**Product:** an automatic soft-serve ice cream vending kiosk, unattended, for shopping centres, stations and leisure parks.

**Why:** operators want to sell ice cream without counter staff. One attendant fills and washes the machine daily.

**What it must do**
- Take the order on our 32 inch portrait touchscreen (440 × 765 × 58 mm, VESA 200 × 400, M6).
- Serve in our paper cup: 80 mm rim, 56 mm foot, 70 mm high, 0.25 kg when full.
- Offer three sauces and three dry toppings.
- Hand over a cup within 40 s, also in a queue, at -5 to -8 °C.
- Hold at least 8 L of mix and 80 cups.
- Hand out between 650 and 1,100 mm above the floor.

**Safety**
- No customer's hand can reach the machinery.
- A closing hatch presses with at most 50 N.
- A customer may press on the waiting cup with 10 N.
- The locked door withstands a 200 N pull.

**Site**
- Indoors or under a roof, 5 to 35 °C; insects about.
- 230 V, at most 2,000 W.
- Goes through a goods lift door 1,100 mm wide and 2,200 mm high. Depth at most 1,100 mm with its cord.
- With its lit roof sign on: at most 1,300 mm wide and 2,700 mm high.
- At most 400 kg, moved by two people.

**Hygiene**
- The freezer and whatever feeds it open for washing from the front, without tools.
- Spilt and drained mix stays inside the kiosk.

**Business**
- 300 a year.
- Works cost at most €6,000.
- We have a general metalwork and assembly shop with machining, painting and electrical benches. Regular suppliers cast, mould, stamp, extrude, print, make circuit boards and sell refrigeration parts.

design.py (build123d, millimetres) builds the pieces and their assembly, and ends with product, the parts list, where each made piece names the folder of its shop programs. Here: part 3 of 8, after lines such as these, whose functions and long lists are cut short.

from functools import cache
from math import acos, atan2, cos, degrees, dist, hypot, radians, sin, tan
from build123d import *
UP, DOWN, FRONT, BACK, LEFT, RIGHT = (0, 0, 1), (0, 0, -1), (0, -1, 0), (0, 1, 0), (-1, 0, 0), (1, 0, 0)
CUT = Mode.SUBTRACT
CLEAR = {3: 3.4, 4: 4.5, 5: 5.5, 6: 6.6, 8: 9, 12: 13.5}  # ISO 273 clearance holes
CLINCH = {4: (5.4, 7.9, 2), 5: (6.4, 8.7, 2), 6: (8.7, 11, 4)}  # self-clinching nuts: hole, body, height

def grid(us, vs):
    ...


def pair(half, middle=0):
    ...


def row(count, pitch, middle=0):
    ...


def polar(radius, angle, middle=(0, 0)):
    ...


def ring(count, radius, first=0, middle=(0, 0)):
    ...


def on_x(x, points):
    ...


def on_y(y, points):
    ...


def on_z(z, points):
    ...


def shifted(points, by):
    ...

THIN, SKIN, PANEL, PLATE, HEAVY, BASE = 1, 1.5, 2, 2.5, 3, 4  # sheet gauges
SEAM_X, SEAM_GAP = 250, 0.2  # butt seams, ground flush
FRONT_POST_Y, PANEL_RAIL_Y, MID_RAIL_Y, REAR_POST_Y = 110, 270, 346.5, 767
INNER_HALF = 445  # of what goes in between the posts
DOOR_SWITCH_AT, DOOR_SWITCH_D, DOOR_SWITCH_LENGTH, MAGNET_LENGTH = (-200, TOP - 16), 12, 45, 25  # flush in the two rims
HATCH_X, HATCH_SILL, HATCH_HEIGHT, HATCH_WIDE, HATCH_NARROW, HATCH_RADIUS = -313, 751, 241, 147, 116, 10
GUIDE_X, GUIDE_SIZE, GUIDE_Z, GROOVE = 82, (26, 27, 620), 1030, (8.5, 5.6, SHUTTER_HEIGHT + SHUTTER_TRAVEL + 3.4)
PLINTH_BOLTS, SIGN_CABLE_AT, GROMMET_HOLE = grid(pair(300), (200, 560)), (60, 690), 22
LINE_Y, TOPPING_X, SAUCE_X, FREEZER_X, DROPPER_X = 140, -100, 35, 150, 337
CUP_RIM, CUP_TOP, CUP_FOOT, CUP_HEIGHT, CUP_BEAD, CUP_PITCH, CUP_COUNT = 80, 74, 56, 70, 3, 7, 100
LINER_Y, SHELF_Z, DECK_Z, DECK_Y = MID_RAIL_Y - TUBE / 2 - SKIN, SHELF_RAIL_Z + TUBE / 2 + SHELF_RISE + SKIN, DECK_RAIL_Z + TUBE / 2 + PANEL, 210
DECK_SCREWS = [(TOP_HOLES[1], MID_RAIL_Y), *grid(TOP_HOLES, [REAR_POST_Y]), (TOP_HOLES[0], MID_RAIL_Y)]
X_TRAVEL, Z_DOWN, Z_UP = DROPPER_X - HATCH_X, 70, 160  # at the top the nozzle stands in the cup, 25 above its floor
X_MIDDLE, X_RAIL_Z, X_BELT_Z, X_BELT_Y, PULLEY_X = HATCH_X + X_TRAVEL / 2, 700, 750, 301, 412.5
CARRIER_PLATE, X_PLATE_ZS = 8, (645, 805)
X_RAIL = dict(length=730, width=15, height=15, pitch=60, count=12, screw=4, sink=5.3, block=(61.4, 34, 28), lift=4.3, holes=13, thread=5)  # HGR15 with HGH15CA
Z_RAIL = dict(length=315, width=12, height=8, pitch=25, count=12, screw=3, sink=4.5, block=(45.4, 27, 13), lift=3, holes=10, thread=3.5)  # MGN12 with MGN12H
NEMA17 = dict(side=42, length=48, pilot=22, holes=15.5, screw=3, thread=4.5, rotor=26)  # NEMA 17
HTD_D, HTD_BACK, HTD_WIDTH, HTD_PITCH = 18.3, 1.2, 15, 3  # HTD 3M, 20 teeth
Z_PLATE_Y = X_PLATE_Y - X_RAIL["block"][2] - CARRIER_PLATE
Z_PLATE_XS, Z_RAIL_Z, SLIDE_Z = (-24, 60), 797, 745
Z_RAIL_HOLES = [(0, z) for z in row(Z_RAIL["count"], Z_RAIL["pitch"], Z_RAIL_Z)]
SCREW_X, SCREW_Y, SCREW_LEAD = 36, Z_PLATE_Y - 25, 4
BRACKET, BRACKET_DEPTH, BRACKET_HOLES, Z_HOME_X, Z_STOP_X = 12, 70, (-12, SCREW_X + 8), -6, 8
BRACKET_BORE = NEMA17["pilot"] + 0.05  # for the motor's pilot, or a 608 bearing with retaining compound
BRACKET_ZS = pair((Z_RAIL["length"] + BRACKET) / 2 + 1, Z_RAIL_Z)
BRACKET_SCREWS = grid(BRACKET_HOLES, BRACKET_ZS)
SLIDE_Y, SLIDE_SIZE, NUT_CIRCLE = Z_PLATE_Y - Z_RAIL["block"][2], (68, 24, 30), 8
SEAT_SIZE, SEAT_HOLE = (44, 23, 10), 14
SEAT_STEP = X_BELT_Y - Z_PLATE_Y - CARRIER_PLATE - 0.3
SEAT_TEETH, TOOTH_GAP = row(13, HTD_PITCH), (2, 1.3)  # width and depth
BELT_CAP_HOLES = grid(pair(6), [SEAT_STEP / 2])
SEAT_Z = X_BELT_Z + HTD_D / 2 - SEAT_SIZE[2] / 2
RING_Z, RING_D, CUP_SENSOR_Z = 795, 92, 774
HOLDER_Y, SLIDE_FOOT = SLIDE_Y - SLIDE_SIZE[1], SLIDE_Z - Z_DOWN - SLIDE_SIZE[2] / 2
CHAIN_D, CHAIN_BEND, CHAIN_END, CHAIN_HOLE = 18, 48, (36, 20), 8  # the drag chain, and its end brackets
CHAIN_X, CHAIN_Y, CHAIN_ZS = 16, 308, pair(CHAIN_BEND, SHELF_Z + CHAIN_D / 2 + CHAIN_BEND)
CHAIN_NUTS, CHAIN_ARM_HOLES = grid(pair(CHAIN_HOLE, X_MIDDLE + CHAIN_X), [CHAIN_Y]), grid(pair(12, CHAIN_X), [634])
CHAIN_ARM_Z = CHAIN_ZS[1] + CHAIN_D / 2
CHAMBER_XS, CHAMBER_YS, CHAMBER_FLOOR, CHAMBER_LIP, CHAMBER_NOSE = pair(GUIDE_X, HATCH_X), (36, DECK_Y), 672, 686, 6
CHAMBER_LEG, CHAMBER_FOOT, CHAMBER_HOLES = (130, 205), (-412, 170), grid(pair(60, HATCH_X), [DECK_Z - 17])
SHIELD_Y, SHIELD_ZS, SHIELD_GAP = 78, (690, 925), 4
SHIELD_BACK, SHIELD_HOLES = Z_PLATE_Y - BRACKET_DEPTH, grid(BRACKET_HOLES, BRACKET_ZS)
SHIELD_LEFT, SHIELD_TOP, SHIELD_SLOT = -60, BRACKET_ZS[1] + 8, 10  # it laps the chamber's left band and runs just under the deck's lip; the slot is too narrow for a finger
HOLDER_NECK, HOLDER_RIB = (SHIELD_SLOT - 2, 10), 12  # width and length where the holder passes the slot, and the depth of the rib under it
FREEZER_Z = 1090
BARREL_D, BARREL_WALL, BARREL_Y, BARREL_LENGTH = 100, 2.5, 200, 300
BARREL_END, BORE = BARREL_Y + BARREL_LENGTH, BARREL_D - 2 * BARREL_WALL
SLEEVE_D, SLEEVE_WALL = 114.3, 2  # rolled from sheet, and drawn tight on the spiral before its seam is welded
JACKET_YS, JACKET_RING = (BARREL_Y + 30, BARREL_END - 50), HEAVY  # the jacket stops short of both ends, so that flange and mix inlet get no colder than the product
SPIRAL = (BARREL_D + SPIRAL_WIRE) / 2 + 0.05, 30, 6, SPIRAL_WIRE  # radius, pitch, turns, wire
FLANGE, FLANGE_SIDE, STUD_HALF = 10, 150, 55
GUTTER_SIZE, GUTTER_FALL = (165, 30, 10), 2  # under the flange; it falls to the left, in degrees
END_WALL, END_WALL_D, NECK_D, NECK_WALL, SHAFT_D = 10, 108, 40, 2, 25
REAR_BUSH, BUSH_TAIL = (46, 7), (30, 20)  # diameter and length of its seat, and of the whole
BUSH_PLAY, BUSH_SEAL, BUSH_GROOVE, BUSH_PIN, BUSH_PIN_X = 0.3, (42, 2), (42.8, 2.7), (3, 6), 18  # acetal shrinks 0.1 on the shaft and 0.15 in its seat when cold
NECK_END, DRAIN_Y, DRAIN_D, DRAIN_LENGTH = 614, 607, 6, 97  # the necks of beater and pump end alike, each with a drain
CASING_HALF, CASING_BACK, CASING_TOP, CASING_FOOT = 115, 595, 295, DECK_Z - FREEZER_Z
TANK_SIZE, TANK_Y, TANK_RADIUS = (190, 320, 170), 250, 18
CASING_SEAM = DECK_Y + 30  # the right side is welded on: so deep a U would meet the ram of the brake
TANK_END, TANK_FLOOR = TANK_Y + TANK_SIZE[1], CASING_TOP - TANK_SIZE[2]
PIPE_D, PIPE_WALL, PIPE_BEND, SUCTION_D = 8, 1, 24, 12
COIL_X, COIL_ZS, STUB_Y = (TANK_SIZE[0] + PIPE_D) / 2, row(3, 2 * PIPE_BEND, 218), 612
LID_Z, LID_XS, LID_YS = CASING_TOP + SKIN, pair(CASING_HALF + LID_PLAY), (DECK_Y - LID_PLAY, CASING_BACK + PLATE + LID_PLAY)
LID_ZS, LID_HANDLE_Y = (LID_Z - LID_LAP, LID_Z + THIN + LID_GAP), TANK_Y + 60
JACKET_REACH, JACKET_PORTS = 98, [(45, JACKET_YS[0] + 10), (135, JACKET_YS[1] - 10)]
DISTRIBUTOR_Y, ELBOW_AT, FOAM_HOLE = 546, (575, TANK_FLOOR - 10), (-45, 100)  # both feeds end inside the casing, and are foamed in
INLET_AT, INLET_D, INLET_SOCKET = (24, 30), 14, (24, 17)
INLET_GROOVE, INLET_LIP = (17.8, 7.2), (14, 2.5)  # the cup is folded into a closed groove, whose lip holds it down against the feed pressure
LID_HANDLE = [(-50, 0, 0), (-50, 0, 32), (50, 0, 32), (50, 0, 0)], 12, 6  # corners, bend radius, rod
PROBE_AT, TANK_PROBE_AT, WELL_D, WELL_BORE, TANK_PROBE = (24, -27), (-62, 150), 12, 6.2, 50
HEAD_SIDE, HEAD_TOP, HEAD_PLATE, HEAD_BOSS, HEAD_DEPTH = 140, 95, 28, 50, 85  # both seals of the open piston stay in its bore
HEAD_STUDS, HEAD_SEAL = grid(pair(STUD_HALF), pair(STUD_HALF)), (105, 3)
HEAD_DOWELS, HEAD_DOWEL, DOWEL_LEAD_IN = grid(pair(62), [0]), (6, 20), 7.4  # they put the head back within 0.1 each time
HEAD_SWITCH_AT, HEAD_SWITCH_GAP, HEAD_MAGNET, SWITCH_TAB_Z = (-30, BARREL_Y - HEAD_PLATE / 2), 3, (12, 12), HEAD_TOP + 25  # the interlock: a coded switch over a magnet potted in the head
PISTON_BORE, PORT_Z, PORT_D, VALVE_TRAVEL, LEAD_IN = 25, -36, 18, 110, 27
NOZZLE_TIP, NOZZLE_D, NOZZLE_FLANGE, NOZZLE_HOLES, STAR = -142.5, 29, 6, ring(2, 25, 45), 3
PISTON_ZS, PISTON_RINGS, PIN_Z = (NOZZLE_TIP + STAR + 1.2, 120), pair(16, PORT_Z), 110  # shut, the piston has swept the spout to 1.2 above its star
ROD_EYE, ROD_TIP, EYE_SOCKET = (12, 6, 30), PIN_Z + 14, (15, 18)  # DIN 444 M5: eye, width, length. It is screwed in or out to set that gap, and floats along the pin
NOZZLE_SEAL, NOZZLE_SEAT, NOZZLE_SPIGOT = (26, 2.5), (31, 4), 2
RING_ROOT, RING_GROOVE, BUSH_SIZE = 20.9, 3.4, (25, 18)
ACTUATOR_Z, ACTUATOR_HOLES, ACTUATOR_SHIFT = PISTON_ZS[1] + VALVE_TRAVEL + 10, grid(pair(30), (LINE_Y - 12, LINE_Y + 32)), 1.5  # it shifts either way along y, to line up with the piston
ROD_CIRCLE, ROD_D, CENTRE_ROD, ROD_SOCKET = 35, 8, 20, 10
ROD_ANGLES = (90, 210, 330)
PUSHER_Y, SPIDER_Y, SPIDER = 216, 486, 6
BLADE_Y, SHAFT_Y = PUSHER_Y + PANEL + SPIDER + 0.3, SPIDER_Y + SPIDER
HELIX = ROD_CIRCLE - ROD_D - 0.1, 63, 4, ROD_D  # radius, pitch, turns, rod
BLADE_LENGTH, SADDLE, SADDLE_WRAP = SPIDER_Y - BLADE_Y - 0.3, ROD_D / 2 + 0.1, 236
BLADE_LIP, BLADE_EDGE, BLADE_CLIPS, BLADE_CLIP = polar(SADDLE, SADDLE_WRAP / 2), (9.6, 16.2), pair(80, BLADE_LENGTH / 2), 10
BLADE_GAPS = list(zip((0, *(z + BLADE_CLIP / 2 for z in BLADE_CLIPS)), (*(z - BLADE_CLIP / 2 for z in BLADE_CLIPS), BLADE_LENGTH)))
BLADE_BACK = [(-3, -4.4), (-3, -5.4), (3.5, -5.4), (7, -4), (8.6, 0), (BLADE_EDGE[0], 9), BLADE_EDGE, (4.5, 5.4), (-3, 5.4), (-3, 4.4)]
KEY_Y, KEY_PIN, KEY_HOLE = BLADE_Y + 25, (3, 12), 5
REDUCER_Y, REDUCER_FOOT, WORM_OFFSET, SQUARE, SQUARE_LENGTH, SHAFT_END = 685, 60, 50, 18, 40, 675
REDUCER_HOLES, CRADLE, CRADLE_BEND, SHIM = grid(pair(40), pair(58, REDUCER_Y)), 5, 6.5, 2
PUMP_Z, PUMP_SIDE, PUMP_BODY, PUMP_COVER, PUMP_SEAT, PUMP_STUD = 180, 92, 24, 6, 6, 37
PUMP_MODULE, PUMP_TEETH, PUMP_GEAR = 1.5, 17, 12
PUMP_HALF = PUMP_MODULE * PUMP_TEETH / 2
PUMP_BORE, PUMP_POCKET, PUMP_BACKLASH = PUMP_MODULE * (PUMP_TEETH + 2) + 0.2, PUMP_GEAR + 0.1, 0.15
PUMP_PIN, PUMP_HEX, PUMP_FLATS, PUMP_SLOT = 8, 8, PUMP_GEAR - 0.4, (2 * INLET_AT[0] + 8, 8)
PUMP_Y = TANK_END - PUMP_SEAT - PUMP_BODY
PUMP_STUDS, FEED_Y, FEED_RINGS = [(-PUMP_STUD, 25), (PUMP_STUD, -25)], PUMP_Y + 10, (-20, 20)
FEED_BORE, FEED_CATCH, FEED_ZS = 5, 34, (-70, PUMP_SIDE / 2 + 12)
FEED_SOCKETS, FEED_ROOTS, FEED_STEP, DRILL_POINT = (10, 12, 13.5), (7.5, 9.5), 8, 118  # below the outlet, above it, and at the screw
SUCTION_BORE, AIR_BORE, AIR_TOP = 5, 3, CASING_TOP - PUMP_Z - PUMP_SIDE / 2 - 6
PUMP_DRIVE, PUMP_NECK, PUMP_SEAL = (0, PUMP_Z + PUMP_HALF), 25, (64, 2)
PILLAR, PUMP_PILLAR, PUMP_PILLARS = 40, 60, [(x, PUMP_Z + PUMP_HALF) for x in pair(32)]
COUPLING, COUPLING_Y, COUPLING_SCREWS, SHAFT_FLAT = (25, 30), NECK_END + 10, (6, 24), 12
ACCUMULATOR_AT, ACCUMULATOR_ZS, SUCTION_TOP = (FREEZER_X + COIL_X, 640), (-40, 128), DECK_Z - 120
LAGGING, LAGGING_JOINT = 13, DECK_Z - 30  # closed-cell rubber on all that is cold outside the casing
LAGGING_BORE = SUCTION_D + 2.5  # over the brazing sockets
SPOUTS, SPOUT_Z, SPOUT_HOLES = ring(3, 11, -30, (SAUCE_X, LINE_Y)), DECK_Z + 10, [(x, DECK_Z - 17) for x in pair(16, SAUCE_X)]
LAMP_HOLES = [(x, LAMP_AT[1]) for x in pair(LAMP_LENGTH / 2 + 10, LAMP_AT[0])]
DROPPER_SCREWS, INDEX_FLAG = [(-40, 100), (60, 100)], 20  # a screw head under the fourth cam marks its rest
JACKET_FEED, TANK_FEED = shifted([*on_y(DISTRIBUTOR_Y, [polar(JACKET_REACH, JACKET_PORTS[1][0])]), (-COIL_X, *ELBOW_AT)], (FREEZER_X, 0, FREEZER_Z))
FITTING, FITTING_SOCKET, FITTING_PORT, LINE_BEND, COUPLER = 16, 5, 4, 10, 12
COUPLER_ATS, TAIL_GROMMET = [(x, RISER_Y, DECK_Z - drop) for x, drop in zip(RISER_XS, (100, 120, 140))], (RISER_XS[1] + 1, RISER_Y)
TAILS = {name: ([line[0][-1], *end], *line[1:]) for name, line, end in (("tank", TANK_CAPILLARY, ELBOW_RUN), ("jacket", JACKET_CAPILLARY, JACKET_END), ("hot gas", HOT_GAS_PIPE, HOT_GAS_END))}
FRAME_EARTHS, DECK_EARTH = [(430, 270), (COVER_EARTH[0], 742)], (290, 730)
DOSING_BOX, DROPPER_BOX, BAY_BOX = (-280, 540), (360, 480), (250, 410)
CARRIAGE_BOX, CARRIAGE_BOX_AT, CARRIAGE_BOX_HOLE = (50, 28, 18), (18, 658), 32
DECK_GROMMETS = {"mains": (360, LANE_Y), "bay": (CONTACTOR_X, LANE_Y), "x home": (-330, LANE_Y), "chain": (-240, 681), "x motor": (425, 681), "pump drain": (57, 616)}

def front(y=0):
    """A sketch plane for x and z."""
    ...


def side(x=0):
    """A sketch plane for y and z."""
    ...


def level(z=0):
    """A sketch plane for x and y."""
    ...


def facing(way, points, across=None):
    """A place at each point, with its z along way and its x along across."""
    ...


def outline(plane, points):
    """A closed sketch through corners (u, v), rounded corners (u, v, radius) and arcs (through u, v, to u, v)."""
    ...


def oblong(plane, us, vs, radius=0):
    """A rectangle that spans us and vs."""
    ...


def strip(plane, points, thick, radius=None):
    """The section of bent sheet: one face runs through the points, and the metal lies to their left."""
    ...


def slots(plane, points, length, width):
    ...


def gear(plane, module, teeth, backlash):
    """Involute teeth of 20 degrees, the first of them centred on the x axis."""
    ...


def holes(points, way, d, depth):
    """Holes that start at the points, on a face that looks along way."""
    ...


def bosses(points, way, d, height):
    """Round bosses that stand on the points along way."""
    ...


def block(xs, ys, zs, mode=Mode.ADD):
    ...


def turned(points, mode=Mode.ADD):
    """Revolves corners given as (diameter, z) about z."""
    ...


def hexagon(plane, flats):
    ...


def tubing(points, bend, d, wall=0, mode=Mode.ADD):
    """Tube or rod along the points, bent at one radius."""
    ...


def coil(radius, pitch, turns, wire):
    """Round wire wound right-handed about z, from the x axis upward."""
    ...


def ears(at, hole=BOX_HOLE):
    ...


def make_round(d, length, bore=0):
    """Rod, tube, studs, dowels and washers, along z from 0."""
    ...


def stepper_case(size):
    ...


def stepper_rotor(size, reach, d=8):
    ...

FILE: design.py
def make_z_plate():
    with BuildPart() as plate:
        extrude(oblong(front(), Z_PLATE_XS, (BRACKET_ZS[0] - 8, BRACKET_ZS[1] + 8), 4), CARRIER_PLATE, dir=BACK)
        holes(on_y(0, grid(pair(X_RAIL["holes"]), pair(X_RAIL["holes"], X_RAIL_Z)) + grid(pair(SEAT_HOLE), [SEAT_Z]) + BRACKET_SCREWS), FRONT, CLEAR[4], CARRIER_PLATE)
        holes(on_y(0, Z_RAIL_HOLES), FRONT, 3, CARRIER_PLATE)
        holes(on_y(0, ears(CARRIAGE_BOX_AT, CARRIAGE_BOX_HOLE) + CHAIN_ARM_HOLES), FRONT, 4, CARRIER_PLATE)
    return plate.part


def make_belt_seat():
    length, depth, height = SEAT_SIZE
    with BuildPart() as seat:
        extrude(outline(side(), [(0, -height / 2), (depth, -height / 2), (depth, height / 2), (SEAT_STEP, height / 2), (SEAT_STEP, height / 2 + HTD_BACK), (0, height / 2 + HTD_BACK)]), length / 2, both=True)
        for x in SEAT_TEETH:
            extrude(oblong(level(height / 2), pair(TOOTH_GAP[0] / 2, x), (SEAT_STEP + 0.2, depth + 2), 0.75), TOOTH_GAP[1], dir=DOWN, mode=CUT)  # for the belt's teeth
        holes(on_y(0, grid(pair(SEAT_HOLE), [0])), FRONT, 4, 12)
        holes(on_z(height, BELT_CAP_HOLES), UP, 3, 2 * height)
    return seat.part


def make_belt_cap():
    with BuildPart() as cap:
        extrude(oblong(level(), pair(SEAT_SIZE[0] / 2), (0.2, SEAT_SIZE[1]), 2), PANEL, dir=UP)
        holes(on_z(0, BELT_CAP_HOLES), DOWN, CLEAR[3], PANEL)
    return cap.part


def make_lift_bracket():
    """Carries the motor at the foot of the Z rail, and the screw's bearing at its head."""
    screw = (SCREW_X, SCREW_Y - Z_PLATE_Y)
    with BuildPart() as bracket:
        extrude(outline(level(), [(Z_PLATE_XS[0] + 2, 0), (Z_PLATE_XS[0] + 2, -BRACKET_DEPTH, 6), (Z_PLATE_XS[1], -BRACKET_DEPTH, 6), (Z_PLATE_XS[1], 0)]), BRACKET / 2, both=True)
        holes([(*screw, BRACKET / 2)], UP, BRACKET_BORE, BRACKET)
        holes(on_z(BRACKET / 2, shifted(grid(pair(NEMA17["holes"]), pair(NEMA17["holes"])), screw)), UP, CLEAR[3], BRACKET)
        holes([(Z_HOME_X, screw[1], BRACKET / 2)], UP, 8, BRACKET)
        holes([(Z_STOP_X, screw[1], BRACKET / 2)], UP, 4, BRACKET)
        holes(on_y(0, grid(BRACKET_HOLES, [0])), BACK, 4, 12)
        holes(on_y(-BRACKET_DEPTH, grid(BRACKET_HOLES, [0])), FRONT, 4, 10)
    return bracket.part


def make_z_motor():
    with BuildPart() as case:
        stepper_case(NEMA17)
    return case.part


def make_lead_screw():
    with BuildPart() as rotor:
        stepper_rotor(NEMA17, BRACKET_ZS[1] - BRACKET_ZS[0] + BRACKET + 1, 7.96)
    return rotor.part


def make_lead_nut():
    with BuildPart() as nut:
        turned([(8.05, -5), (22, -5), (22, 0), (10.2, 0), (10.2, 10), (8.05, 10)])
        holes(on_z(0, ring(2, NUT_CIRCLE)), UP, 3, 5)
    return nut.part


def make_lift_slide():
    length, depth, height = SLIDE_SIZE
    screw = (SCREW_X, SCREW_Y - SLIDE_Y)
    with BuildPart() as slide:
        extrude(oblong(level(), (-16, length - 16), (-depth, 0), 2), height / 2, both=True)
        holes([(*screw, height / 2)], UP, 10.5, height)
        holes(on_z(height / 2, ring(2, NUT_CIRCLE, 0, screw)), UP, CLEAR[3], height)
        holes(on_y(0, grid(pair(Z_RAIL["holes"]), pair(Z_RAIL["holes"]))), BACK, CLEAR[3], depth)
    return slide.part


def make_cup_holder():
    half, middle, neck = 32, LINE_Y - HOLDER_Y, pair(HOLDER_NECK[1] / 2, SHIELD_BACK - PANEL / 2 - HOLDER_Y)
    with BuildPart() as holder:
        extrude(strip(side(), [(0, SLIDE_Z - 17), (0, RING_Z), (middle, RING_Z)], HEAVY), half, both=True)
        bosses([(0, middle, RING_Z)], DOWN, RING_D, HEAVY)
        holes([(0, middle, RING_Z)], UP, (CUP_TOP + CUP_FOOT) / 2, HEAVY)
        for hand in (-1, 1):
            extrude(oblong(level(RING_Z), (hand * HOLDER_NECK[0] / 2, hand * 2 * half), neck, 2), HEAVY, dir=DOWN, mode=CUT)
        holes(on_y(0, grid(pair(Z_RAIL["holes"]), pair(Z_RAIL["holes"], SLIDE_Z))), BACK, CLEAR[3], HEAVY)
        holes([(0, 0, CUP_SENSOR_Z)], BACK, 8, HEAVY)
    return holder.part


def make_holder_rib():
    """Carries the holder's load through its neck."""
    top, foot, tip = RING_Z - HEAVY, RING_Z - HEAVY - HOLDER_RIB, LINE_Y + RING_D / 2 - 6 - HOLDER_Y
    with BuildPart() as rib:
        extrude(outline(side(), [(-HEAVY, foot), (-HEAVY, top - HEAVY), (-2 * HEAVY, top), (tip, top), (tip, top - HEAVY), (tip + 2 * HOLDER_RIB, foot)]), HEAVY / 2, both=True)
    return rib.part


def make_carrier_shield():
    """The holder's neck and the cup sensor ride in its slot."""
    (low, high), relief, foot = SHIELD_ZS, 2 * PANEL + 1, CUP_SENSOR_Z - Z_DOWN - 8
    with BuildPart() as shield:
        extrude(strip(level(low), [(GUIDE_X, SHIELD_Y), (GUIDE_X, SHIELD_BACK), (SHIELD_LEFT, SHIELD_BACK)], PANEL), high - low, dir=UP)
        extrude(oblong(front(SHIELD_BACK), (SHIELD_LEFT, GUIDE_X - relief), (BRACKET_ZS[0] - 8, SHIELD_TOP), 4), PANEL, dir=FRONT)
        extrude(oblong(front(SHIELD_BACK), pair(SHIELD_SLOT / 2), (foot, SHIELD_TOP + SHIELD_SLOT), 4), PANEL, dir=FRONT, mode=CUT)
        holes(on_y(SHIELD_BACK, SHIELD_HOLES), BACK, CLEAR[4], PANEL)
    return shield.part

def make_delivery_box():
    """The chamber's left wall on its leg, its roof, and two bands at the back that leave room for the cup holder."""
    (left, right), (near, far), foot, relief = CHAMBER_XS, CHAMBER_YS, CHAMBER_FLOOR - 4, 2 * SKIN + 1
    edge, eaves, brow = far - relief, DECK_Z - relief, near + 8  # the roof leaves room for the shutter's idler
    wall = [(CHAMBER_NOSE, foot), (CHAMBER_LEG[0], foot), (CHAMBER_LEG[0], SHELF_Z + relief), (CHAMBER_LEG[1], SHELF_Z + relief), (CHAMBER_LEG[1], foot), (edge, foot),
            (edge, eaves), (near, eaves), (near, CHAMBER_LIP), (CHAMBER_NOSE, CHAMBER_LIP)]
    with BuildPart() as box:
        extrude(outline(side(left), wall), SKIN, dir=RIGHT)
        extrude(strip(front(brow), [(right, DECK_Z), (left, DECK_Z), (left, foot)], SKIN), edge - brow, dir=BACK)
        extrude(strip(front(CHAMBER_LEG[0]), [(CHAMBER_FOOT[0] - 10, SHELF_Z), (left + SKIN, SHELF_Z), (left + SKIN, foot)], SKIN), CHAMBER_LEG[1] - CHAMBER_LEG[0], dir=BACK)
        extrude(strip(level(CHAMBER_LIP + 1), [(HATCH_X - RING_D / 2 - 3, far), (left, far), (left, near)], SKIN), RING_Z + Z_UP + 14 - CHAMBER_LIP - 1, dir=UP)
        extrude(strip(side(left + relief), [(far, RING_Z + Z_UP + 15), (far, DECK_Z), (brow, DECK_Z)], SKIN), right - left - relief, dir=RIGHT)
        with BuildSketch(front(far)):
            with Locations(*CHAMBER_HOLES):
                SlotOverall(9, CLEAR[4], rotation=90)
        extrude(amount=SKIN, mode=CUT)
        holes([(*CHAMBER_FOOT, SHELF_Z)], DOWN, 5.5, SKIN)
    return box.part


def make_delivery_tray():
    """The chamber's floor, which catches drips, and its right wall with the cup's gate."""
    (left, right), (near, far), floor, relief = CHAMBER_XS, CHAMBER_YS, CHAMBER_FLOOR - SKIN, 2 * SKIN + 1
    jamb, lintel, edge, roof = SHIELD_Y - SHIELD_GAP, SHIELD_ZS[1] + SHIELD_GAP, far - relief, DECK_Z - SKIN
    with BuildPart() as tray:
        extrude(strip(side(left + SKIN), [(CHAMBER_NOSE, CHAMBER_LIP), (CHAMBER_NOSE, floor), (far, floor), (far, CHAMBER_LIP)], SKIN), right - left - SKIN - relief, dir=RIGHT)
        extrude(strip(front(CHAMBER_NOSE + relief), [(left + SKIN, floor), (right, floor), (right, CHAMBER_LIP)], SKIN), edge - CHAMBER_NOSE - relief, dir=BACK)
        extrude(outline(side(right), [(near, CHAMBER_LIP), (jamb, CHAMBER_LIP), (jamb, lintel), (edge, lintel), (edge, roof), (near, roof)]), SKIN, dir=LEFT)
    return tray.part


def make_chain_end():
    """The chain leaves along x; the foot lies on z = 0."""
    length, width = CHAIN_END
    with BuildPart() as end:
        block(pair(length / 2), pair(width / 2), (0, CHAIN_D))
        block(pair(length), pair(width / 2 - 2), (2, CHAIN_D), CUT)
        holes(on_z(0, grid(pair(CHAIN_HOLE), [0])), DOWN, CLEAR[4], 2)
    return end.part


def make_chain_arm():
    back = Z_PLATE_Y + CARRIER_PLATE
    with BuildPart() as arm:
        extrude(strip(side(CHAIN_X), [(back, CHAIN_ARM_HOLES[0][1] + 7), (back, CHAIN_ARM_Z), (CHAIN_Y + 12, CHAIN_ARM_Z)], HEAVY), 22, both=True)
        holes(on_y(back, CHAIN_ARM_HOLES), FRONT, CLEAR[4], HEAVY)
        holes(on_z(CHAIN_ARM_Z, grid(pair(CHAIN_HOLE, CHAIN_X), [CHAIN_Y])), DOWN, 4, HEAVY)
    return arm.part


def cup_wall(rims):
    """A paper cup, or a nest of them; the lowest bead lies on z = 0."""
    beads = [p for k in range(rims) for p in ((CUP_TOP, k * CUP_PITCH), (CUP_RIM, k * CUP_PITCH), (CUP_TOP, k * CUP_PITCH + CUP_BEAD))]
    top, foot = beads[-1][1], CUP_BEAD - CUP_HEIGHT
    turned([(0, foot), (CUP_FOOT, foot), *beads, (CUP_TOP - 1, top), (CUP_FOOT - 0.6, top - CUP_HEIGHT + 1), (0, top - CUP_HEIGHT + 1)])


def make_cup():
    with BuildPart() as cup:
        cup_wall(1)
    return cup.part


def make_cup_stack():
    with BuildPart() as stack:
        cup_wall(CUP_COUNT)
    return stack.part


# Freezer


def make_deck():
    with BuildPart() as deck:
        extrude(strip(side(), [(REAR_POST_Y + 12, DECK_Z), (DECK_Y, DECK_Z), (DECK_Y, DECK_Z - 28)], PANEL), INNER_HALF, both=True)
        holes(on_z(DECK_Z, DECK_SCREWS), UP, CLEAR[6], PANEL)
        holes(on_z(DECK_Z, shifted(DROPPER_SCREWS, (DROPPER_X, LINE_Y))), UP, CLINCH[5][0], PANEL)
        holes(on_y(DECK_Y, SPOUT_HOLES + LAMP_HOLES + CHAMBER_HOLES), FRONT, CLINCH[4][0], PANEL)
        holes([(*ACCUMULATOR_AT, DECK_Z)], UP, LAGGING_BORE + 2 * LAGGING - 0.5, PANEL)  # the lagging fills it
        holes([(FREEZER_X, DRAIN_Y, DECK_Z)], UP, DRAIN_D + 2, PANEL)
        holes(on_z(DECK_Z, [*DECK_GROMMETS.values(), TAIL_GROMMET]), UP, GROMMET_HOLE, PANEL)
        holes(on_z(DECK_Z, ears(DOSING_BOX) + ears(DROPPER_BOX)), UP, CLINCH[4][0], PANEL)
        holes([(*DECK_EARTH, DECK_Z)], UP, 4, PANEL)
    return deck.part


def make_barrel():
    with BuildPart() as barrel:
        bosses([(0, BARREL_Y, 0)], BACK, BARREL_D, BARREL_LENGTH)
        holes([(0, BARREL_Y, 0)], FRONT, BORE, BARREL_LENGTH)
    return barrel.part


def make_spiral():
    with BuildPart() as spiral:
        coil(*SPIRAL)
    return spiral.part


def make_sleeve():
    near, far = JACKET_YS
    with BuildPart() as sleeve:
        bosses([(0, near, 0)], BACK, SLEEVE_D, far - near)
        holes([(0, near, 0)], FRONT, SLEEVE_D - 2 * SLEEVE_WALL, far - near)
        block((0, SEAM_GAP), JACKET_YS, (-SLEEVE_D, 0), CUT)
        for angle, y in JACKET_PORTS:
            holes(on_y(y, [polar(SLEEVE_D / 2, angle)]), on_y(0, [polar(1, angle)])[0], PIPE_D + 0.1, 2 * SLEEVE_WALL)
    return sleeve.part


def make_jacket_ring():
    """Closes an end of the jacket, between barrel and sleeve."""
    return make_round(SLEEVE_D, JACKET_RING, BARREL_D + 0.3)


def jacket_pipe(port):
    """Port 0 is the outlet, and 1 the inlet."""
    (angle, y), end = JACKET_PORTS[port], (STUB_Y, DISTRIBUTOR_Y)[port]
    mouth, knee = polar(SLEEVE_D / 2 - SLEEVE_WALL, angle), polar(JACKET_REACH, angle)
    return on_y(y, [mouth, knee]) + on_y(end, [knee]), PIPE_BEND, PIPE_D, PIPE_WALL


def make_jacket_outlet():
    with BuildPart() as pipe:
        tubing(*jacket_pipe(0))
    return pipe.part


def make_jacket_inlet():
    with BuildPart() as pipe:
        tubing(*jacket_pipe(1))
    return pipe.part


def make_end_wall():
    (seat, depth), bore = REAR_BUSH, BUSH_TAIL[0] + 0.5
    with BuildPart() as wall:
        turned([(bore, 0), (END_WALL_D - 1, 0), (END_WALL_D, 0.5), (END_WALL_D, END_WALL), (seat + 1.2, END_WALL), (seat, END_WALL - 1.5), (seat, END_WALL - depth), (bore, END_WALL - depth)])
        holes([(*INLET_AT, END_WALL)], UP, INLET_D, END_WALL)
        holes([(BUSH_PIN_X, 0, 0)], DOWN, BUSH_PIN[0], END_WALL - depth)
    return wall.part


def make_rear_bush():
    """The beater's rear bearing. An O-ring seals it in the end wall and a pin keeps it from turning, warm or cold; the shaft's seal runs on its face at z = 0."""
    (seat, depth), (tail, length), (root, width), bore = REAR_BUSH, BUSH_TAIL, BUSH_GROOVE, SHAFT_D + BUSH_PLAY
    d = seat + 0.05
    with BuildPart() as bush:
        turned([(bore + 2, 0), (d, 0), *groove(d, root, depth / 2, width), (d, depth - 0.5), (seat - 1, depth), (tail, depth), (tail, length - 0.5), (tail - 1, length), (bore, length), (bore, 1.7)])
        holes([(BUSH_PIN_X, 0, depth)], UP, BUSH_PIN[0] + 0.3, 4.5)
    return bush.part


def make_shaft_seal():
    """It grips the shaft and comes out with the beater; the mix presses its lip on the bush."""
    lip = BARREL_END - SHAFT_Y + 0.4
    with BuildPart() as seal:
        turned([(SHAFT_D, 0), (29, 0), (29, 4), (33.5, lip - 1), (33.5, lip), (30, lip), (SHAFT_D, 4)])
    return seal.part


def make_neck():
    with BuildPart() as neck:
        bosses([(0, BARREL_END + END_WALL, 0)], BACK, NECK_D, NECK_END - BARREL_END - END_WALL)
        holes([(0, BARREL_END, 0)], FRONT, NECK_D - 2 * NECK_WALL, NECK_END)
        holes([(0, DRAIN_Y, -NECK_D / 2)], DOWN, DRAIN_D + 0.1, 2 * NECK_WALL)
    return neck.part


def make_neck_drain():
    """Leads what a worn seal lets by to the waste tub."""
    return make_round(DRAIN_D, DRAIN_LENGTH, DRAIN_D - 2 * PIPE_WALL)


def inlet_pipe():
    return [(INLET_AT[0], BARREL_END, INLET_AT[1]), (INLET_AT[0], FEED_Y, INLET_AT[1]), (INLET_AT[0], FEED_Y, TANK_FLOOR + SKIN - INLET_SOCKET[1])], 2 * INLET_D, INLET_D, PIPE_WALL


def make_mix_inlet():
    with BuildPart() as elbow:
        tubing(*inlet_pipe())
    return elbow.part


def make_inlet_socket():
    (d, length), (seat, width), (mouth, lip), bore = INLET_SOCKET, INLET_GROOVE, INLET_LIP, INLET_D - 2 * PIPE_WALL
    roof = length - lip
    with BuildPart() as cup:
        turned([(bore, 0), (d - 1, 0), (d, 0.5), (d, length), (mouth + 2, length), (mouth, length - 1), (mouth, roof), (seat, roof), (seat, roof - width), (bore, roof - width)])
    return cup.part


def make_flange():
    with BuildPart() as flange:
        extrude(oblong(front(BARREL_Y), pair(FLANGE_SIDE / 2), pair(FLANGE_SIDE / 2), 20), FLANGE, dir=BACK)
        holes([(0, BARREL_Y, 0)], FRONT, BARREL_D + 0.4, FLANGE)  # the barrel's seam is dressed flush, inside the head's seal
        holes(on_y(BARREL_Y, HEAD_STUDS), FRONT, 8, FLANGE)
        holes(on_y(BARREL_Y, HEAD_DOWELS), FRONT, HEAD_DOWEL[0], FLANGE)
    return flange.part


def make_casing():
    with BuildPart() as casing:
        extrude(strip(level(CASING_FOOT), [(-CASING_HALF, CASING_BACK), (-CASING_HALF, DECK_Y), (CASING_HALF, DECK_Y), (CASING_HALF, CASING_SEAM)], SKIN), CASING_TOP - CASING_FOOT, dir=UP)
        holes([(0, DECK_Y, 0)], FRONT, SLEEVE_D + 10, SKIN)  # well clear of the cold barrel
    return casing.part


def make_gutter():
    """Takes the flange's dew past the end of the UV lamp; it drips off against the casing, behind the cups and over the drip tray."""
    length, width, height = GUTTER_SIZE
    with BuildPart() as gutter:
        extrude(strip(side(), [(-width, height), (-width, width / 10), (-SKIN / 10, 0)], SKIN), length, dir=RIGHT)
    return gutter.part


def make_casing_side():
    with BuildPart() as wall:
        block((CASING_HALF - SKIN, CASING_HALF), (CASING_SEAM, CASING_BACK), (CASING_FOOT, CASING_TOP))
    return wall.part


def make_casing_back():
    pipes = [polar(JACKET_REACH, JACKET_PORTS[0][0]), (COIL_X, COIL_ZS[0])]
    with BuildPart() as back:
        extrude(oblong(front(CASING_BACK), pair(CASING_HALF), (CASING_FOOT, CASING_TOP)), PLATE, dir=BACK)
        holes([(0, CASING_BACK, 0)], FRONT, NECK_D + 0.4, PLATE)
        holes(on_y(CASING_BACK, [PUMP_DRIVE]), FRONT, PUMP_NECK + 0.4, PLATE)
        holes(on_y(CASING_BACK, pipes), FRONT, PIPE_D + 2, PLATE)
        holes(on_y(CASING_BACK, PUMP_PILLARS), FRONT, CLINCH[4][0], PLATE)
        holes(on_y(CASING_BACK, [PROBE_AT]), FRONT, 8, PLATE)
        holes(on_y(CASING_BACK, [TANK_PROBE_AT]), FRONT, WELL_D + 0.4, PLATE)
        holes(on_y(CASING_BACK, [FOAM_HOLE]), FRONT, 25, PLATE)  # the foam goes in here
    return back.part


def make_casing_top():
    with BuildPart() as top:
        extrude(oblong(level(CASING_TOP), pair(CASING_HALF), (DECK_Y, CASING_BACK + PLATE), 3), SKIN, dir=UP)
        extrude(oblong(level(CASING_TOP), pair(TANK_SIZE[0] / 2 - SKIN), (TANK_Y, TANK_END)), SKIN, dir=UP, mode=CUT)
    return top.part


def tank_section(y):
    half = TANK_SIZE[0] / 2
    return outline(front(y), [(-half, CASING_TOP), (-half, TANK_FLOOR, TANK_RADIUS + SKIN), (half, TANK_FLOOR, TANK_RADIUS + SKIN), (half, CASING_TOP)])


def make_tank_trough():
    half = TANK_SIZE[0] / 2
    with BuildPart() as trough:
        extrude(strip(front(TANK_Y), [(-half, CASING_TOP), (-half, TANK_FLOOR), (half, TANK_FLOOR), (half, CASING_TOP)], SKIN, TANK_RADIUS), TANK_SIZE[1], dir=BACK)
        holes([(INLET_AT[0], FEED_Y, TANK_FLOOR)], DOWN, INLET_SOCKET[0] + 0.3, SKIN)
    return trough.part


def make_tank_front():
    with BuildPart() as end:
        extrude(tank_section(TANK_Y), SKIN, dir=FRONT)
    return end.part


def make_tank_back():
    with BuildPart() as end:
        extrude(tank_section(TANK_END), SKIN, dir=BACK)
        holes(on_y(TANK_END, [PUMP_DRIVE]), FRONT, PUMP_NECK - 2 * NECK_WALL, SKIN)
        holes(on_y(TANK_END, [TANK_PROBE_AT]), FRONT, WELL_D + 0.3, SKIN)
    return end.part


def make_probe_well():
    """Closed toward the mix; its mouth lies on z = 0."""
    length = TANK_PROBE + 3
    with BuildPart() as well:
        turned([(0, -length), (WELL_D - 3, -length), (WELL_D, 1.5 - length), (WELL_D, 0), (0, 0)])
        holes([(0, 0, 0)], UP, WELL_BORE, TANK_PROBE + 0.5)
        holes([(0, 0, 0)], UP, 8, 12)
    return well.part


def tank_pipe():
    """Three passes up one wall and down the other: mix that is cooled there sinks, and keeps the whole tank turning over."""
    near, far, (low, middle, high) = TANK_Y + 12, TANK_END - 12, COIL_ZS
    passes = [(near, low), (near, middle), (far, middle), (far, high), (TANK_Y - SKIN - PIPE_BEND, high)]
    return on_x(-COIL_X, [ELBOW_AT, (ELBOW_AT[0], low), *passes]) + on_x(COIL_X, [*passes[::-1], (STUB_Y, low)]), PIPE_BEND, PIPE_D, PIPE_WALL


def make_tank_coil():
    with BuildPart() as pipe:
        tubing(*tank_pipe())
    return pipe.part


def make_foam():
    with BuildPart() as foam:
        extrude(oblong(level(CASING_FOOT), pair(CASING_HALF - SKIN), (DECK_Y + SKIN, CASING_BACK), SKIN), CASING_TOP - CASING_FOOT, dir=UP)
        extrude(tank_section(TANK_Y - SKIN), TANK_SIZE[1] + 2 * SKIN, dir=BACK, mode=CUT)
        for d, near, far in ((BARREL_D, DECK_Y, BARREL_END), (SLEEVE_D, JACKET_YS[0] - JACKET_RING, JACKET_YS[1] + JACKET_RING), (END_WALL_D, BARREL_END, BARREL_END + END_WALL)):
            holes([(0, near, 0)], FRONT, d + 0.2, far - near)
        for (x, z), d, y in (((0, 0), NECK_D, BARREL_END), (PUMP_DRIVE, PUMP_NECK, TANK_END), (PROBE_AT, 8, BARREL_END), (TANK_PROBE_AT, WELL_D, TANK_END), *((p, 8, CASING_BACK - 5) for p in PUMP_PILLARS)):
            holes([(x, CASING_BACK, z)], BACK, d + 0.2, CASING_BACK - y)
        holes([(INLET_AT[0], FEED_Y, TANK_FLOOR)], UP, INLET_SOCKET[0] + 0.2, INLET_SOCKET[1])
        for corners, bend, d, _ in (jacket_pipe(0), jacket_pipe(1), inlet_pipe(), tank_pipe()):
            tubing(corners, bend, d + 1, mode=CUT)
        to_freezer = (-FREEZER_X, 0, -FREEZER_Z)
        for corners, bend, d, _ in TAILS.values():
            tubing(shifted(corners, to_freezer), bend, d + 0.2, mode=CUT)
        with Locations(*shifted([JACKET_FEED, TANK_FEED], to_freezer)):
            Box(FITTING + 0.2, FITTING + 4.2, FITTING + 4.2, mode=CUT)
        holes(shifted([(*TAIL_GROMMET, DECK_Z)], to_freezer), DOWN, GROMMET_HOLE + 4, 2.2)
    return foam.part


def make_tank_lid():
    """With its two ends, its skirt laps the casing on all four sides."""
    (left, right), (near, far), (foot, top) = LID_XS, LID_YS, LID_ZS
    with BuildPart() as lid:
        extrude(strip(front(near), [(left, foot), (left, top), (right, top), (right, foot)], SKIN), far - near, dir=BACK)
        holes([(LID_HANDLE[0][0][0], LID_HANDLE_Y, top)], DOWN, 3, SKIN)  # weld vent, which the handle's foot shuts last
    return lid.part


def make_lid_end():
    half, foot, top = LID_XS[1] + SKIN, LID_ZS[0], LID_ZS[1] + SKIN
    with BuildPart() as end:
        extrude(outline(front(), [(-half, foot), (half, foot), (half, top, 2 * SKIN), (-half, top, 2 * SKIN)]), SKIN, dir=BACK)
    return end.part


def make_lid_liner():
    with BuildPart() as liner:
        extrude(oblong(level(LID_Z), LID_XS, LID_YS), THIN, dir=UP)
    return liner.part


def make_lid_handle():
    with BuildPart() as handle:
        tubing(*LID_HANDLE)
    return handle.part


@cache
def make_probe(length):
    with BuildPart() as probe:
        extrude(hexagon(level(), 12), 6, dir=UP)
        bosses([(0, 0, 0)], DOWN, 8, 8)
        bosses([(0, 0, 0)], DOWN, 6, length)
    return probe.part


def make_beater_shaft():
    """Seal and bush pass the square freely, and ride up a cone."""
    length, corners = SHAFT_END - SHAFT_Y, SHAFT_D - 3
    shoulder = length - SQUARE_LENGTH
    with BuildPart() as shaft:
        turned([(0, 0), (SHAFT_D - 1, 0), (SHAFT_D, 0.5), (SHAFT_D, shoulder - 6), (corners, shoulder), (corners, length - 2), (corners - 4, length), (0, length)])
        holes([(0, 0, 0)], DOWN, CENTRE_ROD, ROD_SOCKET)
        with BuildSketch(level(length)):
            Circle(SHAFT_D)
            Rectangle(SQUARE - 0.2, SQUARE - 0.2, mode=CUT)
        extrude(amount=-SQUARE_LENGTH, mode=CUT)
    return shaft.part


def bar_seats(y, thick):
    """Notches at the arms' ends, where the bars are welded in."""
    with BuildSketch(front(y)) as notches:
        with PolarLocations(ROD_CIRCLE + ROD_D, len(ROD_ANGLES), ROD_ANGLES[0]):
            SlotCenterToCenter(2 * ROD_D, ROD_D + 0.2)
    extrude(notches.sketch, thick, dir=BACK, mode=CUT)


def make_spider():
    arms = [corner for angle in ROD_ANGLES for corner in (polar(ROD_CIRCLE + 7, angle - 15), polar(ROD_CIRCLE + 7, angle + 15), (*polar(17, angle + 60), 10))]
    with BuildPart() as plate:
        extrude(outline(front(), arms), SPIDER, dir=BACK)
        bar_seats(0, SPIDER)
        holes([(0, 0, 0)], FRONT, CENTRE_ROD + 0.3, SPIDER)
    return plate.part


def make_end_pusher():
    """A star with three vanes that press the product toward the port."""
    with BuildPart() as plate:
        bosses([(0, PUSHER_Y, 0)], BACK, 30, PANEL)
        for angle in ROD_ANGLES:
            out = on_y(0, [polar(1, angle)])[0]
            arm = Plane((0, PUSHER_Y + PANEL, 0), on_y(0, [polar(1, angle + 90)])[0], out)
            extrude(oblong(arm, pair(8), (0, PANEL)), ROD_CIRCLE + 6, dir=out)
            extrude(strip(arm.offset(20), [(0, 0), (11, 0), polar(12, 40, (11, 0))], PANEL), ROD_CIRCLE - 14, dir=out)
        bar_seats(PUSHER_Y, PANEL)
        holes([(0, PUSHER_Y, 0)], FRONT, CENTRE_ROD + 0.3, PANEL)
    return plate.part


def make_beater_bar():
    with BuildPart() as bar:
        bosses([(0, 0, 0)], UP, ROD_D, SPIDER_Y + SPIDER - PUSHER_Y)
        holes([(ROD_D / 2, 0, KEY_Y - PUSHER_Y)], RIGHT, KEY_PIN[0], ROD_D)
    return bar.part


def make_centre_rod():
    return make_round(CENTRE_ROD, SHAFT_Y + ROD_SOCKET - (BARREL_Y - BUSH_SIZE[1] + 2.5))


def make_beater_helix():
    with BuildPart() as helix:
        coil(*HELIX)
    return helix.part


def make_scraper_blade():
    """It snaps on a round bar and swings on it, so that the mix presses its leading edge on the barrel's wall at +x. The bar's pin lets it on one way only."""
    with BuildPart() as blade:
        extrude(outline(level(), [BLADE_LIP, (SADDLE, 0, BLADE_LIP[0], -BLADE_LIP[1]), *BLADE_BACK]), BLADE_LENGTH, dir=UP)
        for span in BLADE_GAPS:
            block((-ROD_D, 0), pair(ROD_D), span, CUT)  # two short clips stay
        holes([(BLADE_EDGE[0], 0, KEY_Y - BLADE_Y)], RIGHT, KEY_HOLE, BLADE_EDGE[0])
    return blade.part


def gland(seal):
    """Depth, inner and outer diameter of the face groove for an O-ring (bore, cord), ISO 3601-2."""
    return 0.8 * seal[1], seal[0] - 0.2, seal[0] + 2.8 * seal[1]


def ring_groove(y, seal, way):
    depth, inner, outer = gland(seal)
    with BuildSketch(front(y)) as track:
        Circle(outer / 2)
        Circle(inner / 2, mode=CUT)
    extrude(track.sketch, depth, dir=way, mode=CUT)


def make_head():
    plate, half = BARREL_Y - HEAD_PLATE, HEAD_SIDE / 2
    with BuildPart() as head:
        extrude(oblong(front(BARREL_Y), pair(half), (-half, HEAD_TOP), 15), HEAD_PLATE, dir=FRONT)
        extrude(oblong(front(plate), pair(HEAD_BOSS / 2), (-half, HEAD_TOP)), HEAD_DEPTH - HEAD_PLATE, dir=FRONT)
        ring_groove(BARREL_Y, HEAD_SEAL, FRONT)
        with Locations((0, LINE_Y, HEAD_TOP)):
            CounterSinkHole(PISTON_BORE / 2, LEAD_IN / 2, half + HEAD_TOP, 60)  # leads the piston's seals in
        holes([(0, LINE_Y, -half)], DOWN, *NOZZLE_SEAT)
        holes([(0, BARREL_Y, PORT_Z)], BACK, PORT_D, BARREL_Y - LINE_Y)  # the piston's lower seal passes this edge, which is rounded by hand
        holes([(0, BARREL_Y, 0)], BACK, *BUSH_SIZE)
        holes(on_y(BARREL_Y, HEAD_STUDS), BACK, CLEAR[8], HEAD_PLATE)
        with Locations(*facing(BACK, on_y(BARREL_Y, HEAD_DOWELS))):
            CounterSinkHole(HEAD_DOWEL[0] / 2 + 0.1, DOWEL_LEAD_IN / 2, HEAD_DOWEL[1] - FLANGE + 2, 60)
        holes([(*HEAD_SWITCH_AT, HEAD_TOP)], UP, HEAD_MAGNET[0] + 0.1, HEAD_MAGNET[1])
        holes(on_z(-half, shifted(NOZZLE_HOLES, (0, LINE_Y))), DOWN, 4, 14)
    return head.part


def make_front_bush():
    """Knurled, and pressed into the head."""
    d, length = BUSH_SIZE
    with BuildPart() as bush:
        turned([(0, 0), (d - 1, 0), (d + 0.1, 0.5), (d + 0.1, length), (CENTRE_ROD + 2, length), (CENTRE_ROD + 0.2, length - 0.9), (CENTRE_ROD + 0.2, 2), (0, 2)])
    return bush.part


def groove(d, root, z, width):
    """The corners of a groove in a turned outline."""
    return [(d, z - width / 2), (root, z - width / 2), (root, z + width / 2), (d, z + width / 2)]


def make_piston():
    d, (foot, top) = PISTON_BORE - 0.15, PISTON_ZS
    grooves = [p for z in PISTON_RINGS for p in groove(d, RING_ROOT, z, RING_GROOVE)]
    with BuildPart() as piston:
        turned([(0, foot), (d - 2, foot), (d, foot + 1), *grooves, (d, top - 1), (d - 2, top), (0, top)])
        holes([(0, 0, top)], UP, *EYE_SOCKET)
        holes([(d, 0, PIN_Z)], RIGHT, 5.1, 2 * d)
    return piston.part


def make_nozzle():
    """A spout that reaches into the cup and ends in a star; its spigot presses the seal on the floor of the head's recess."""
    top, spigot, bore = -HEAD_SIDE / 2, NOZZLE_SEAT[0] - 0.1, PISTON_BORE + 0.2
    outside = [(27, NOZZLE_TIP), (NOZZLE_D, NOZZLE_TIP + STAR), (NOZZLE_D, top - NOZZLE_FLANGE), (58, top - NOZZLE_FLANGE), (58, top), (spigot, top), (spigot, top + NOZZLE_SPIGOT - 0.3), (spigot - 0.6, top + NOZZLE_SPIGOT)]
    with BuildPart() as nozzle:
        turned([(0, NOZZLE_TIP), *outside, (bore, top + NOZZLE_SPIGOT), (bore, NOZZLE_TIP + STAR), (0, NOZZLE_TIP + STAR)])
        extrude(outline(level(NOZZLE_TIP), [p for k in range(6) for p in ((*polar(11, 60 * k), 1.1), polar(4.5, 60 * k + 30))]), STAR, dir=UP, mode=CUT)
        holes(on_z(top, NOZZLE_HOLES), UP, CLEAR[4], NOZZLE_FLANGE)
    return nozzle.part


def make_release_pin():
    with BuildPart() as pin:
        turned([(0, -PISTON_BORE - 10), (3.2, -PISTON_BORE - 10), (4, -PISTON_BORE - 9.6), (4, -PISTON_BORE), (5, -PISTON_BORE), (5, 0), (10, 0), (10, 12), (0, 12)])
    return pin.part


def make_knurled_nut():
    """DIN 466 M4"""
    with BuildPart() as nut:
        turned([(4, 0), (8, 0), (8, 5.2), (16, 5.2), (16, 9.2), (4, 9.2)])
    return nut.part


def make_actuator_bracket():
    """It stands on the flange, which takes the valve's force."""
    with BuildPart() as bracket:
        extrude(strip(side(), [(DECK_Y, FLANGE_SIDE / 2), (DECK_Y, ACTUATOR_Z), (LINE_Y - 24, ACTUATOR_Z)], CRADLE, CRADLE_BEND), 42, both=True)
        holes([(0, LINE_Y, ACTUATOR_Z)], UP, 21 + 2 * ACTUATOR_SHIFT, CRADLE)
        holes(on_z(ACTUATOR_Z, ACTUATOR_HOLES), UP, 5, CRADLE)
    return bracket.part


def make_actuator():
    with BuildPart() as case:
        extrude(oblong(level(), pair(38), (-22, 54), 5), 5, dir=UP)
        bosses([(0, 0, -3)], UP, 20, 3)
        bosses([(0, 0, 5)], UP, 30, VALVE_TRAVEL + 70)
        bosses([(0, 34, VALVE_TRAVEL - 5)], UP, 36, 80)
        extrude(oblong(level(VALVE_TRAVEL + 75), pair(20), (-20, 54), 15), 30, dir=UP)
        holes([(0, 0, -3)], DOWN, 10.05, 20)
        holes([(0, 0, 17)], DOWN, 18.1, VALVE_TRAVEL + 12)
        with BuildSketch():
            with Locations(*shifted(ACTUATOR_HOLES, (0, -LINE_Y))):
                SlotCenterToCenter(2 * ACTUATOR_SHIFT, CLEAR[5], rotation=90)
        extrude(amount=5, mode=CUT)
    return case.part

def make_actuator_rod():
    tip = ROD_TIP - ACTUATOR_Z
    with BuildPart() as rod:
        turned([(0, tip), (9, tip), (10, tip + 0.5), (10, 18), (18, 18), (18, 28), (0, 28)])
        holes([(0, 0, tip)], DOWN, 5, 22)
    return rod.part


def make_rod_eye():
    """DIN 444 LB, from the middle of its eye."""
    d, width, length = ROD_EYE
    with BuildPart() as eye:
        bosses([(-width / 2, 0, 0)], RIGHT, d, width)
        turned([(0, 0), (5, 0), (5, length - 0.5), (4, length), (0, length)])
        holes([(width / 2, 0, 0)], RIGHT, 5.1, width)
    return eye.part


def make_switch_tab():
    """Welded to the actuator's bracket; it holds the head's switch at the origin."""
    half, back = DOOR_SWITCH_D, DECK_Y - CRADLE - HEAD_SWITCH_AT[1]
    with BuildPart() as tab:
        extrude(outline(level(), [(-half, back), (-half, -half, 5), (half, -half, 5), (half, back)]), HEAVY, dir=UP)
        holes([(0, 0, 0)], DOWN, DOOR_SWITCH_D, HEAVY)
    return tab.part


def make_cradle():
    """Welded to the deck and to the casing, which takes the reducer's torque back to the barrel."""
    top, near, far = -REDUCER_FOOT - SHIM, CASING_BACK + PLATE, REDUCER_Y + 82
    with BuildPart() as cradle:
        extrude(strip(front(near), [(75, CASING_FOOT), (75, top), (-75, top), (-75, CASING_FOOT)], CRADLE, CRADLE_BEND), far - near, dir=BACK)
        extrude(oblong(level(top), pair(DRAIN_D), (near - 10, DRAIN_Y + DRAIN_D), 4), CRADLE, dir=DOWN, mode=CUT)
        holes(on_z(top, REDUCER_HOLES), UP, CLEAR[8] + 1, CRADLE)  # the reducer is shifted and shimmed to the fitted beater before its nuts are tightened
    return cradle.part


def make_reducer():
    with BuildPart() as case:
        extrude(oblong(level(-REDUCER_FOOT), pair(55), pair(70), 6), 10, dir=UP)
        extrude(oblong(front(), pair(60), (-50, 84), 18), 43, both=True)
        bosses([(0, -46, 0)], BACK, 70, 92)
        bosses([(-55, 0, WORM_OFFSET)], LEFT, 64, 15)
        bosses([(-70, 0, WORM_OFFSET)], LEFT, 120, 10)
        holes([(0, -46, 0)], FRONT, 40.1, 70)
        holes([(0, -12.1, 0)], FRONT, 80, 24.2)
        holes([(-80, 0, WORM_OFFSET)], LEFT, 22.1, 125)
        holes(on_z(10 - REDUCER_FOOT, shifted(REDUCER_HOLES, (0, -REDUCER_Y))), UP, CLEAR[8], 10)
    return case.part


def make_worm_wheel():
    with BuildPart() as wheel:
        bosses([(0, -48, 0)], BACK, 40, 71)
        bosses([(0, -12, 0)], BACK, 77, 24)
        extrude(oblong(front(-48), pair(SQUARE / 2), pair(SQUARE / 2)), SHAFT_END - REDUCER_Y + 48, dir=BACK, mode=CUT)
    return wheel.part


def make_beater_motor():
    """IEC frame 80, B14 flange at z = 0."""
    with BuildPart() as case:
        turned([(22.1, 0), (120, 0), (120, 14), (140, 30), (140, 190), (156, 190), (156, 240), (130, 250), (0, 250), (0, 200), (22.1, 200), (22.1, 160.1), (75.6, 160.1), (75.6, 59.9), (22.1, 59.9)])
        with Locations((0, 0, 110)), PolarLocations(73, 20):
            Box(11, 3, 150)
        block(pair(40), (66, 118), (50, 135))
    return case.part


def make_beater_rotor():
    with BuildPart() as rotor:
        turned([(0, -124), (22, -124), (22, 60), (75, 60), (75, 160), (22, 160), (22, 198), (0, 198)])
    return rotor.part


def pump_plate(thick):
    extrude(oblong(front(), pair(PUMP_SIDE / 2), pair(PUMP_SIDE / 2), 8), thick, dir=BACK)


def make_pump_seat():
    with BuildPart() as seat:
        pump_plate(PUMP_SEAT)
        holes([(0, 0, PUMP_HALF)], FRONT, 14, PUMP_SEAT)
        holes(on_y(0, PUMP_STUDS), FRONT, 6, PUMP_SEAT)
    return seat.part


def make_pump_body():
    half, feed, radii = PUMP_SIDE / 2, FEED_Y - PUMP_Y, [d / 2 for d in FEED_SOCKETS]
    steps = [p for narrow, wide, z in zip(radii, radii[1:], (-FEED_STEP, FEED_CATCH - 5)) for p in ((narrow, z - (wide - narrow) / tan(radians(DRILL_POINT / 2))), (wide, z))]
    with BuildPart() as body:
        pump_plate(PUMP_BODY)
        holes(on_y(0, grid([0], pair(PUMP_HALF))), FRONT, PUMP_BORE, PUMP_POCKET)
        extrude(slots(front(), [(0, 0)], *PUMP_SLOT), PUMP_POCKET, dir=BACK, mode=CUT)
        ring_groove(0, PUMP_SEAL, BACK)
        ring_groove(PUMP_BODY, PUMP_SEAL, FRONT)
        holes([(0, 0, PUMP_HALF)], FRONT, 10.2, PUMP_BODY)
        holes([(0, PUMP_BODY, PUMP_HALF)], BACK, 18, 5)
        holes([(0, 0, -PUMP_HALF)], FRONT, PUMP_PIN, PUMP_BODY - 2.5)
        holes(on_y(0, PUMP_STUDS), FRONT, CLEAR[6], PUMP_BODY)
        revolve(outline(Plane.XZ.shift_origin((INLET_AT[0], 0, 0)).offset(-feed), [(0, -half), (radii[0], -half), *steps, (radii[-1], half), (0, half)]),
                Axis((INLET_AT[0], feed, 0), UP), mode=CUT)  # stepped, so that the feed tube's seals pass the outlet and the screw's hole untouched
        holes([(-INLET_AT[0], feed, half)], UP, SUCTION_BORE, PUMP_SIDE)  # mix from below, air from above
        holes([(-INLET_AT[0], feed, -half)], DOWN, 6, 12)
        holes([(half, feed, FEED_CATCH)], RIGHT, 4, half - INLET_AT[0])
    return body.part


def make_pump_cover():
    with BuildPart() as cover:
        pump_plate(PUMP_COVER)
        holes(on_y(0, PUMP_STUDS), FRONT, CLEAR[6], PUMP_COVER)
    return cover.part


def make_drive_gear():
    with BuildPart() as wheel:
        extrude(gear(level(), PUMP_MODULE, PUMP_TEETH, PUMP_BACKLASH), PUMP_GEAR, dir=UP)
        extrude(hexagon(level(), PUMP_HEX), PUMP_GEAR, dir=UP, mode=CUT)
    return wheel.part


def make_idler_gear():
    with BuildPart() as wheel:
        extrude(gear(level(), PUMP_MODULE, PUMP_TEETH, PUMP_BACKLASH), PUMP_GEAR, dir=UP)
        holes([(0, 0, 0)], DOWN, PUMP_PIN + 0.1, PUMP_GEAR)
    return wheel.part


def make_pump_shaft():
    """The seal passes the hexagon freely, and rides up a cone."""
    length = COUPLING_Y + COUPLING[1] / 2 - 1.5 - PUMP_Y - 0.5
    with BuildPart() as shaft:
        turned([(0, 0), (7.5, 0), (9, 0.75), (9, PUMP_FLATS), (10, PUMP_FLATS + 2), (10, length - 0.5), (9, length), (0, length)])
        block((4, 6), pair(5), (length - SHAFT_FLAT, length), CUT)
        with BuildSketch():
            Circle(8)
            RegularPolygon((PUMP_HEX - 0.1) / 2, 6, major_radius=False, mode=CUT)
        extrude(amount=PUMP_FLATS, mode=CUT)
    return shaft.part


def make_coupling():
    d, length = COUPLING
    with BuildPart() as coupling:
        turned([(10, 0), (d, 0), *(p for z in row(4, 2.5, length / 2) for p in groove(d, 14, z, 0.8)), (d, length), (8, length), (8, length / 2), (10, length / 2)])
        holes([(d / 2, 0, z) for z in COUPLING_SCREWS], RIGHT, 4, d / 2)
    return coupling.part
